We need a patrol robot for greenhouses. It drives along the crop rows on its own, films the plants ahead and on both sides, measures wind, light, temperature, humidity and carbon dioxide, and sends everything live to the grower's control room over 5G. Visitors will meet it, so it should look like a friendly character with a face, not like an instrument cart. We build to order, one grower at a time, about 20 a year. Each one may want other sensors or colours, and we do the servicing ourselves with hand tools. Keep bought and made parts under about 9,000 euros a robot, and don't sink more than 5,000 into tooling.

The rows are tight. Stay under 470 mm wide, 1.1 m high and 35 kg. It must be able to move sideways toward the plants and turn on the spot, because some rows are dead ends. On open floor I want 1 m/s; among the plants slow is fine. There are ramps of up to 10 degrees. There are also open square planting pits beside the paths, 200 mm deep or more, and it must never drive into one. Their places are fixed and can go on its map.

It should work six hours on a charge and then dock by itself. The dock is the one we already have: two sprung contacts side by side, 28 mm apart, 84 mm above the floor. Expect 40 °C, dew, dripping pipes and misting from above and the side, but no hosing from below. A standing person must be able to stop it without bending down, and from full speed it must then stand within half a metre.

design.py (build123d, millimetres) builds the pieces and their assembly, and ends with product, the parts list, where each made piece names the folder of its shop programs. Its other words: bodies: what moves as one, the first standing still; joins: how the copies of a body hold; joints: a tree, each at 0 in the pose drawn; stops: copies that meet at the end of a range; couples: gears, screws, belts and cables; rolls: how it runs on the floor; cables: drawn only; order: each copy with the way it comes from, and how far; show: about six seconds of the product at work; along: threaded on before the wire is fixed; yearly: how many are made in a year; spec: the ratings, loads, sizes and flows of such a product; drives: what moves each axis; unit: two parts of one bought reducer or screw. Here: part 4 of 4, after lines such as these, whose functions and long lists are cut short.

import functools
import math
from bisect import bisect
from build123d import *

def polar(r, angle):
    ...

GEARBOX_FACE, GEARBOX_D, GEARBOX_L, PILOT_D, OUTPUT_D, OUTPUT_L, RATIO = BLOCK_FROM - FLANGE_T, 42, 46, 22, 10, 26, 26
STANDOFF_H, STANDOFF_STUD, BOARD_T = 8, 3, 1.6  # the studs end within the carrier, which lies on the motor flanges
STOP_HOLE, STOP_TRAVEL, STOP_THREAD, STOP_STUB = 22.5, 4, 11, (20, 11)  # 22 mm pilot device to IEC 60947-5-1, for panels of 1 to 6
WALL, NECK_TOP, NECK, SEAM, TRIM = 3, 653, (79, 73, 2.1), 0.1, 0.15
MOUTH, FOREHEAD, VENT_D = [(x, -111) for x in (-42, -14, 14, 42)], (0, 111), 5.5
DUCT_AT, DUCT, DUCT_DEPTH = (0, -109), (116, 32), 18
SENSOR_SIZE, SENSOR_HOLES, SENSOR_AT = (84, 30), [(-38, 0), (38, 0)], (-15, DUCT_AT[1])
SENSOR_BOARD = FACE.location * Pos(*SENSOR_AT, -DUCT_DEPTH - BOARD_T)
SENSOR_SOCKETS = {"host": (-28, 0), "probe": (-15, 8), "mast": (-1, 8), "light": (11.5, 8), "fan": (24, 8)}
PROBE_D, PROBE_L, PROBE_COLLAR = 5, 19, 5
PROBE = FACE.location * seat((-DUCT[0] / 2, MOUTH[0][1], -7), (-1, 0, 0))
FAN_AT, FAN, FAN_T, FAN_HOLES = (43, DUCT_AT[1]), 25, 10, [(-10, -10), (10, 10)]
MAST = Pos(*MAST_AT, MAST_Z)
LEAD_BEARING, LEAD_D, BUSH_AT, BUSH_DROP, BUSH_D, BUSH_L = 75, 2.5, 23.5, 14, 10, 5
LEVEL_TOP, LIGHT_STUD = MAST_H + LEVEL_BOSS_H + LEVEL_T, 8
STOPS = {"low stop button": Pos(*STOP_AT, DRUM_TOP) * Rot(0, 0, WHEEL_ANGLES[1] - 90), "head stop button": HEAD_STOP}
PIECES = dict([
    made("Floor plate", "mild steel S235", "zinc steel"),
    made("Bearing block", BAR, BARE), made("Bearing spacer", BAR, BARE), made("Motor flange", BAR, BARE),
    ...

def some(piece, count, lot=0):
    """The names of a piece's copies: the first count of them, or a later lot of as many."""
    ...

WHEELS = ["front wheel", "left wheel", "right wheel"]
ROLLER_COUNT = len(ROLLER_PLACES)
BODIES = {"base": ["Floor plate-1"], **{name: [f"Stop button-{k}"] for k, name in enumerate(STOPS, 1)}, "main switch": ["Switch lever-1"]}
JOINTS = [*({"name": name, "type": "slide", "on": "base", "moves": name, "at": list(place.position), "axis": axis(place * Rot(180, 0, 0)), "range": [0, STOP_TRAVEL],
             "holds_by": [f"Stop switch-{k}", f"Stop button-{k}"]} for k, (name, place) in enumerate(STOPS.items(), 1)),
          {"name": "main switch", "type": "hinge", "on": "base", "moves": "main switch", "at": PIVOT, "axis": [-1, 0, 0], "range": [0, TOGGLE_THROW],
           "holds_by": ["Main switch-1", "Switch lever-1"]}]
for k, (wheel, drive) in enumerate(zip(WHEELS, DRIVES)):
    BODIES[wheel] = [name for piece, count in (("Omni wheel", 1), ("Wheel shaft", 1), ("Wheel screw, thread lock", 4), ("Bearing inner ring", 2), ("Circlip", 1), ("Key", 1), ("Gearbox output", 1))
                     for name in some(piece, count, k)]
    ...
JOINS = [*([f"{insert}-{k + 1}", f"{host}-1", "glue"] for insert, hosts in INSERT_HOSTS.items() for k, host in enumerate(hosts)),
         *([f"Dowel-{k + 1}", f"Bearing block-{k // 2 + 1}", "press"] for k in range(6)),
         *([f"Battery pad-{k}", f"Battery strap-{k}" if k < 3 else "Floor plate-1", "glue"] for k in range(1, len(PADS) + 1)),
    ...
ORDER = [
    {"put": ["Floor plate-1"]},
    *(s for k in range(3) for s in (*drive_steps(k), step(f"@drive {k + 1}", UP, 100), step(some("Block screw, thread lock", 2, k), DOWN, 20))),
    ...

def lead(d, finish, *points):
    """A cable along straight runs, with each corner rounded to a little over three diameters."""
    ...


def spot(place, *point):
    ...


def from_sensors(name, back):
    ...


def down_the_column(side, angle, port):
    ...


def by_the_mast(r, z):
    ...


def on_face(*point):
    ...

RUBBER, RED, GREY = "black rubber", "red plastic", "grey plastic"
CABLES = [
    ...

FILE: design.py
    lead(2, RUBBER, on_face(*FOREHEAD, -WALL - 5), on_face(*FOREHEAD, -32), on_face(0, 40, -36), on_face(0, 30, -70), (4, 30, 690), (13, 24, 660), *down_the_column(1, 270, (20, 40))),
    lead(4, GREY, *from_sensors("host", 34), (-42, 20, 662), (-13, 24, 650), *down_the_column(-1, 270, (-16, 40))),
    lead(3, GREY, spot(MAST, -4.5, 0, 0), spot(MAST, -4.5, 0, -130), (-48, 10, 718), (-48, -30, 684), *from_sensors("mast", 20)[::-1]),
    lead(2.5, GREY, spot(PROBE, 0, 0, PROBE_COLLAR), spot(PROBE, 0, 0, 14), on_face(-DUCT[0] / 2 - 14, MOUTH[0][1], -DUCT_DEPTH - BOARD_T - 12), *from_sensors("probe", 12)[::-1]),
    lead(LEAD_D, RUBBER, *(by_the_mast(r, z) for r, z in ((9, LEVEL_TOP + 8), (34.5, LEVEL_TOP + 8), (34.5, -BUSH_DROP), (8, -BUSH_DROP), (8, -130))), (48, 10, 718), (46, -30, 686), *from_sensors("light", 24)[::-1]),
    *(lead(1.2, finish, *(spot(SENSOR_BOARD, x + dx, SENSOR_SOCKETS["fan"][1] + dy, z) for x, dx, dy, z in (
        (FAN_AT[0] - FAN / 2 - SENSOR_AT[0], 0, side, -7), (38, 0, side, -7), (32, 0, side, side - 16), (SENSOR_SOCKETS["fan"][0], side, 0, side - 16), (SENSOR_SOCKETS["fan"][0], side, 0, 0))))
      for side, finish in ((1, RED), (-1, RUBBER))),
]

product = {
    "name": "Greenhouse patrol robot",
    "yearly": 20,
    "pieces": PIECES,
    "bodies": BODIES,
    "joins": JOINS,
    "joints": JOINTS,
    "stops": [{"joint": name, "at": STOP_TRAVEL, "between": [f"Stop button-{k}", f"Stop switch-{k}"]} for k, name in enumerate(STOPS, 1)],
    "couples": [{"follows": f"{wheel} rotor", "drive": wheel, "ratio": RATIO, "between": [f"Motor rotor-{k + 1}", f"Gearbox output-{k + 1}"], "unit": True} for k, wheel in enumerate(WHEELS)],
    # 0.14 N m through 26:1 at 85% gives 3.1; the peak takes 3.9 A. 900 degrees a second are 1 m/s at the rim.
    "drives": [{"joint": wheel, "by": [f"Motor stator-{k + 1}", f"Motor rotor-{k + 1}"], "rated": 3, "peak": 6, "speed": 900, "brake": False} for k, wheel in enumerate(WHEELS)],
    "rolls": {"along": [*polar(1, -60), 0], "wheels": [[wheel, *some("Roller", ROLLER_COUNT, k)] for k, wheel in enumerate(WHEELS)]},
    "cables": CABLES,
    "order": ORDER,
    "show": [{"move": {"roll": 450}, "seconds": 1.5}, {"move": {"roll": 900}, "seconds": 1.5}, {"move": {"roll": 0}, "seconds": 3}],
    "spec": {"grams": 30000, "size": [420, 370, 1000], "volts": 36, "watts": 65, "run_hours": 6},
}
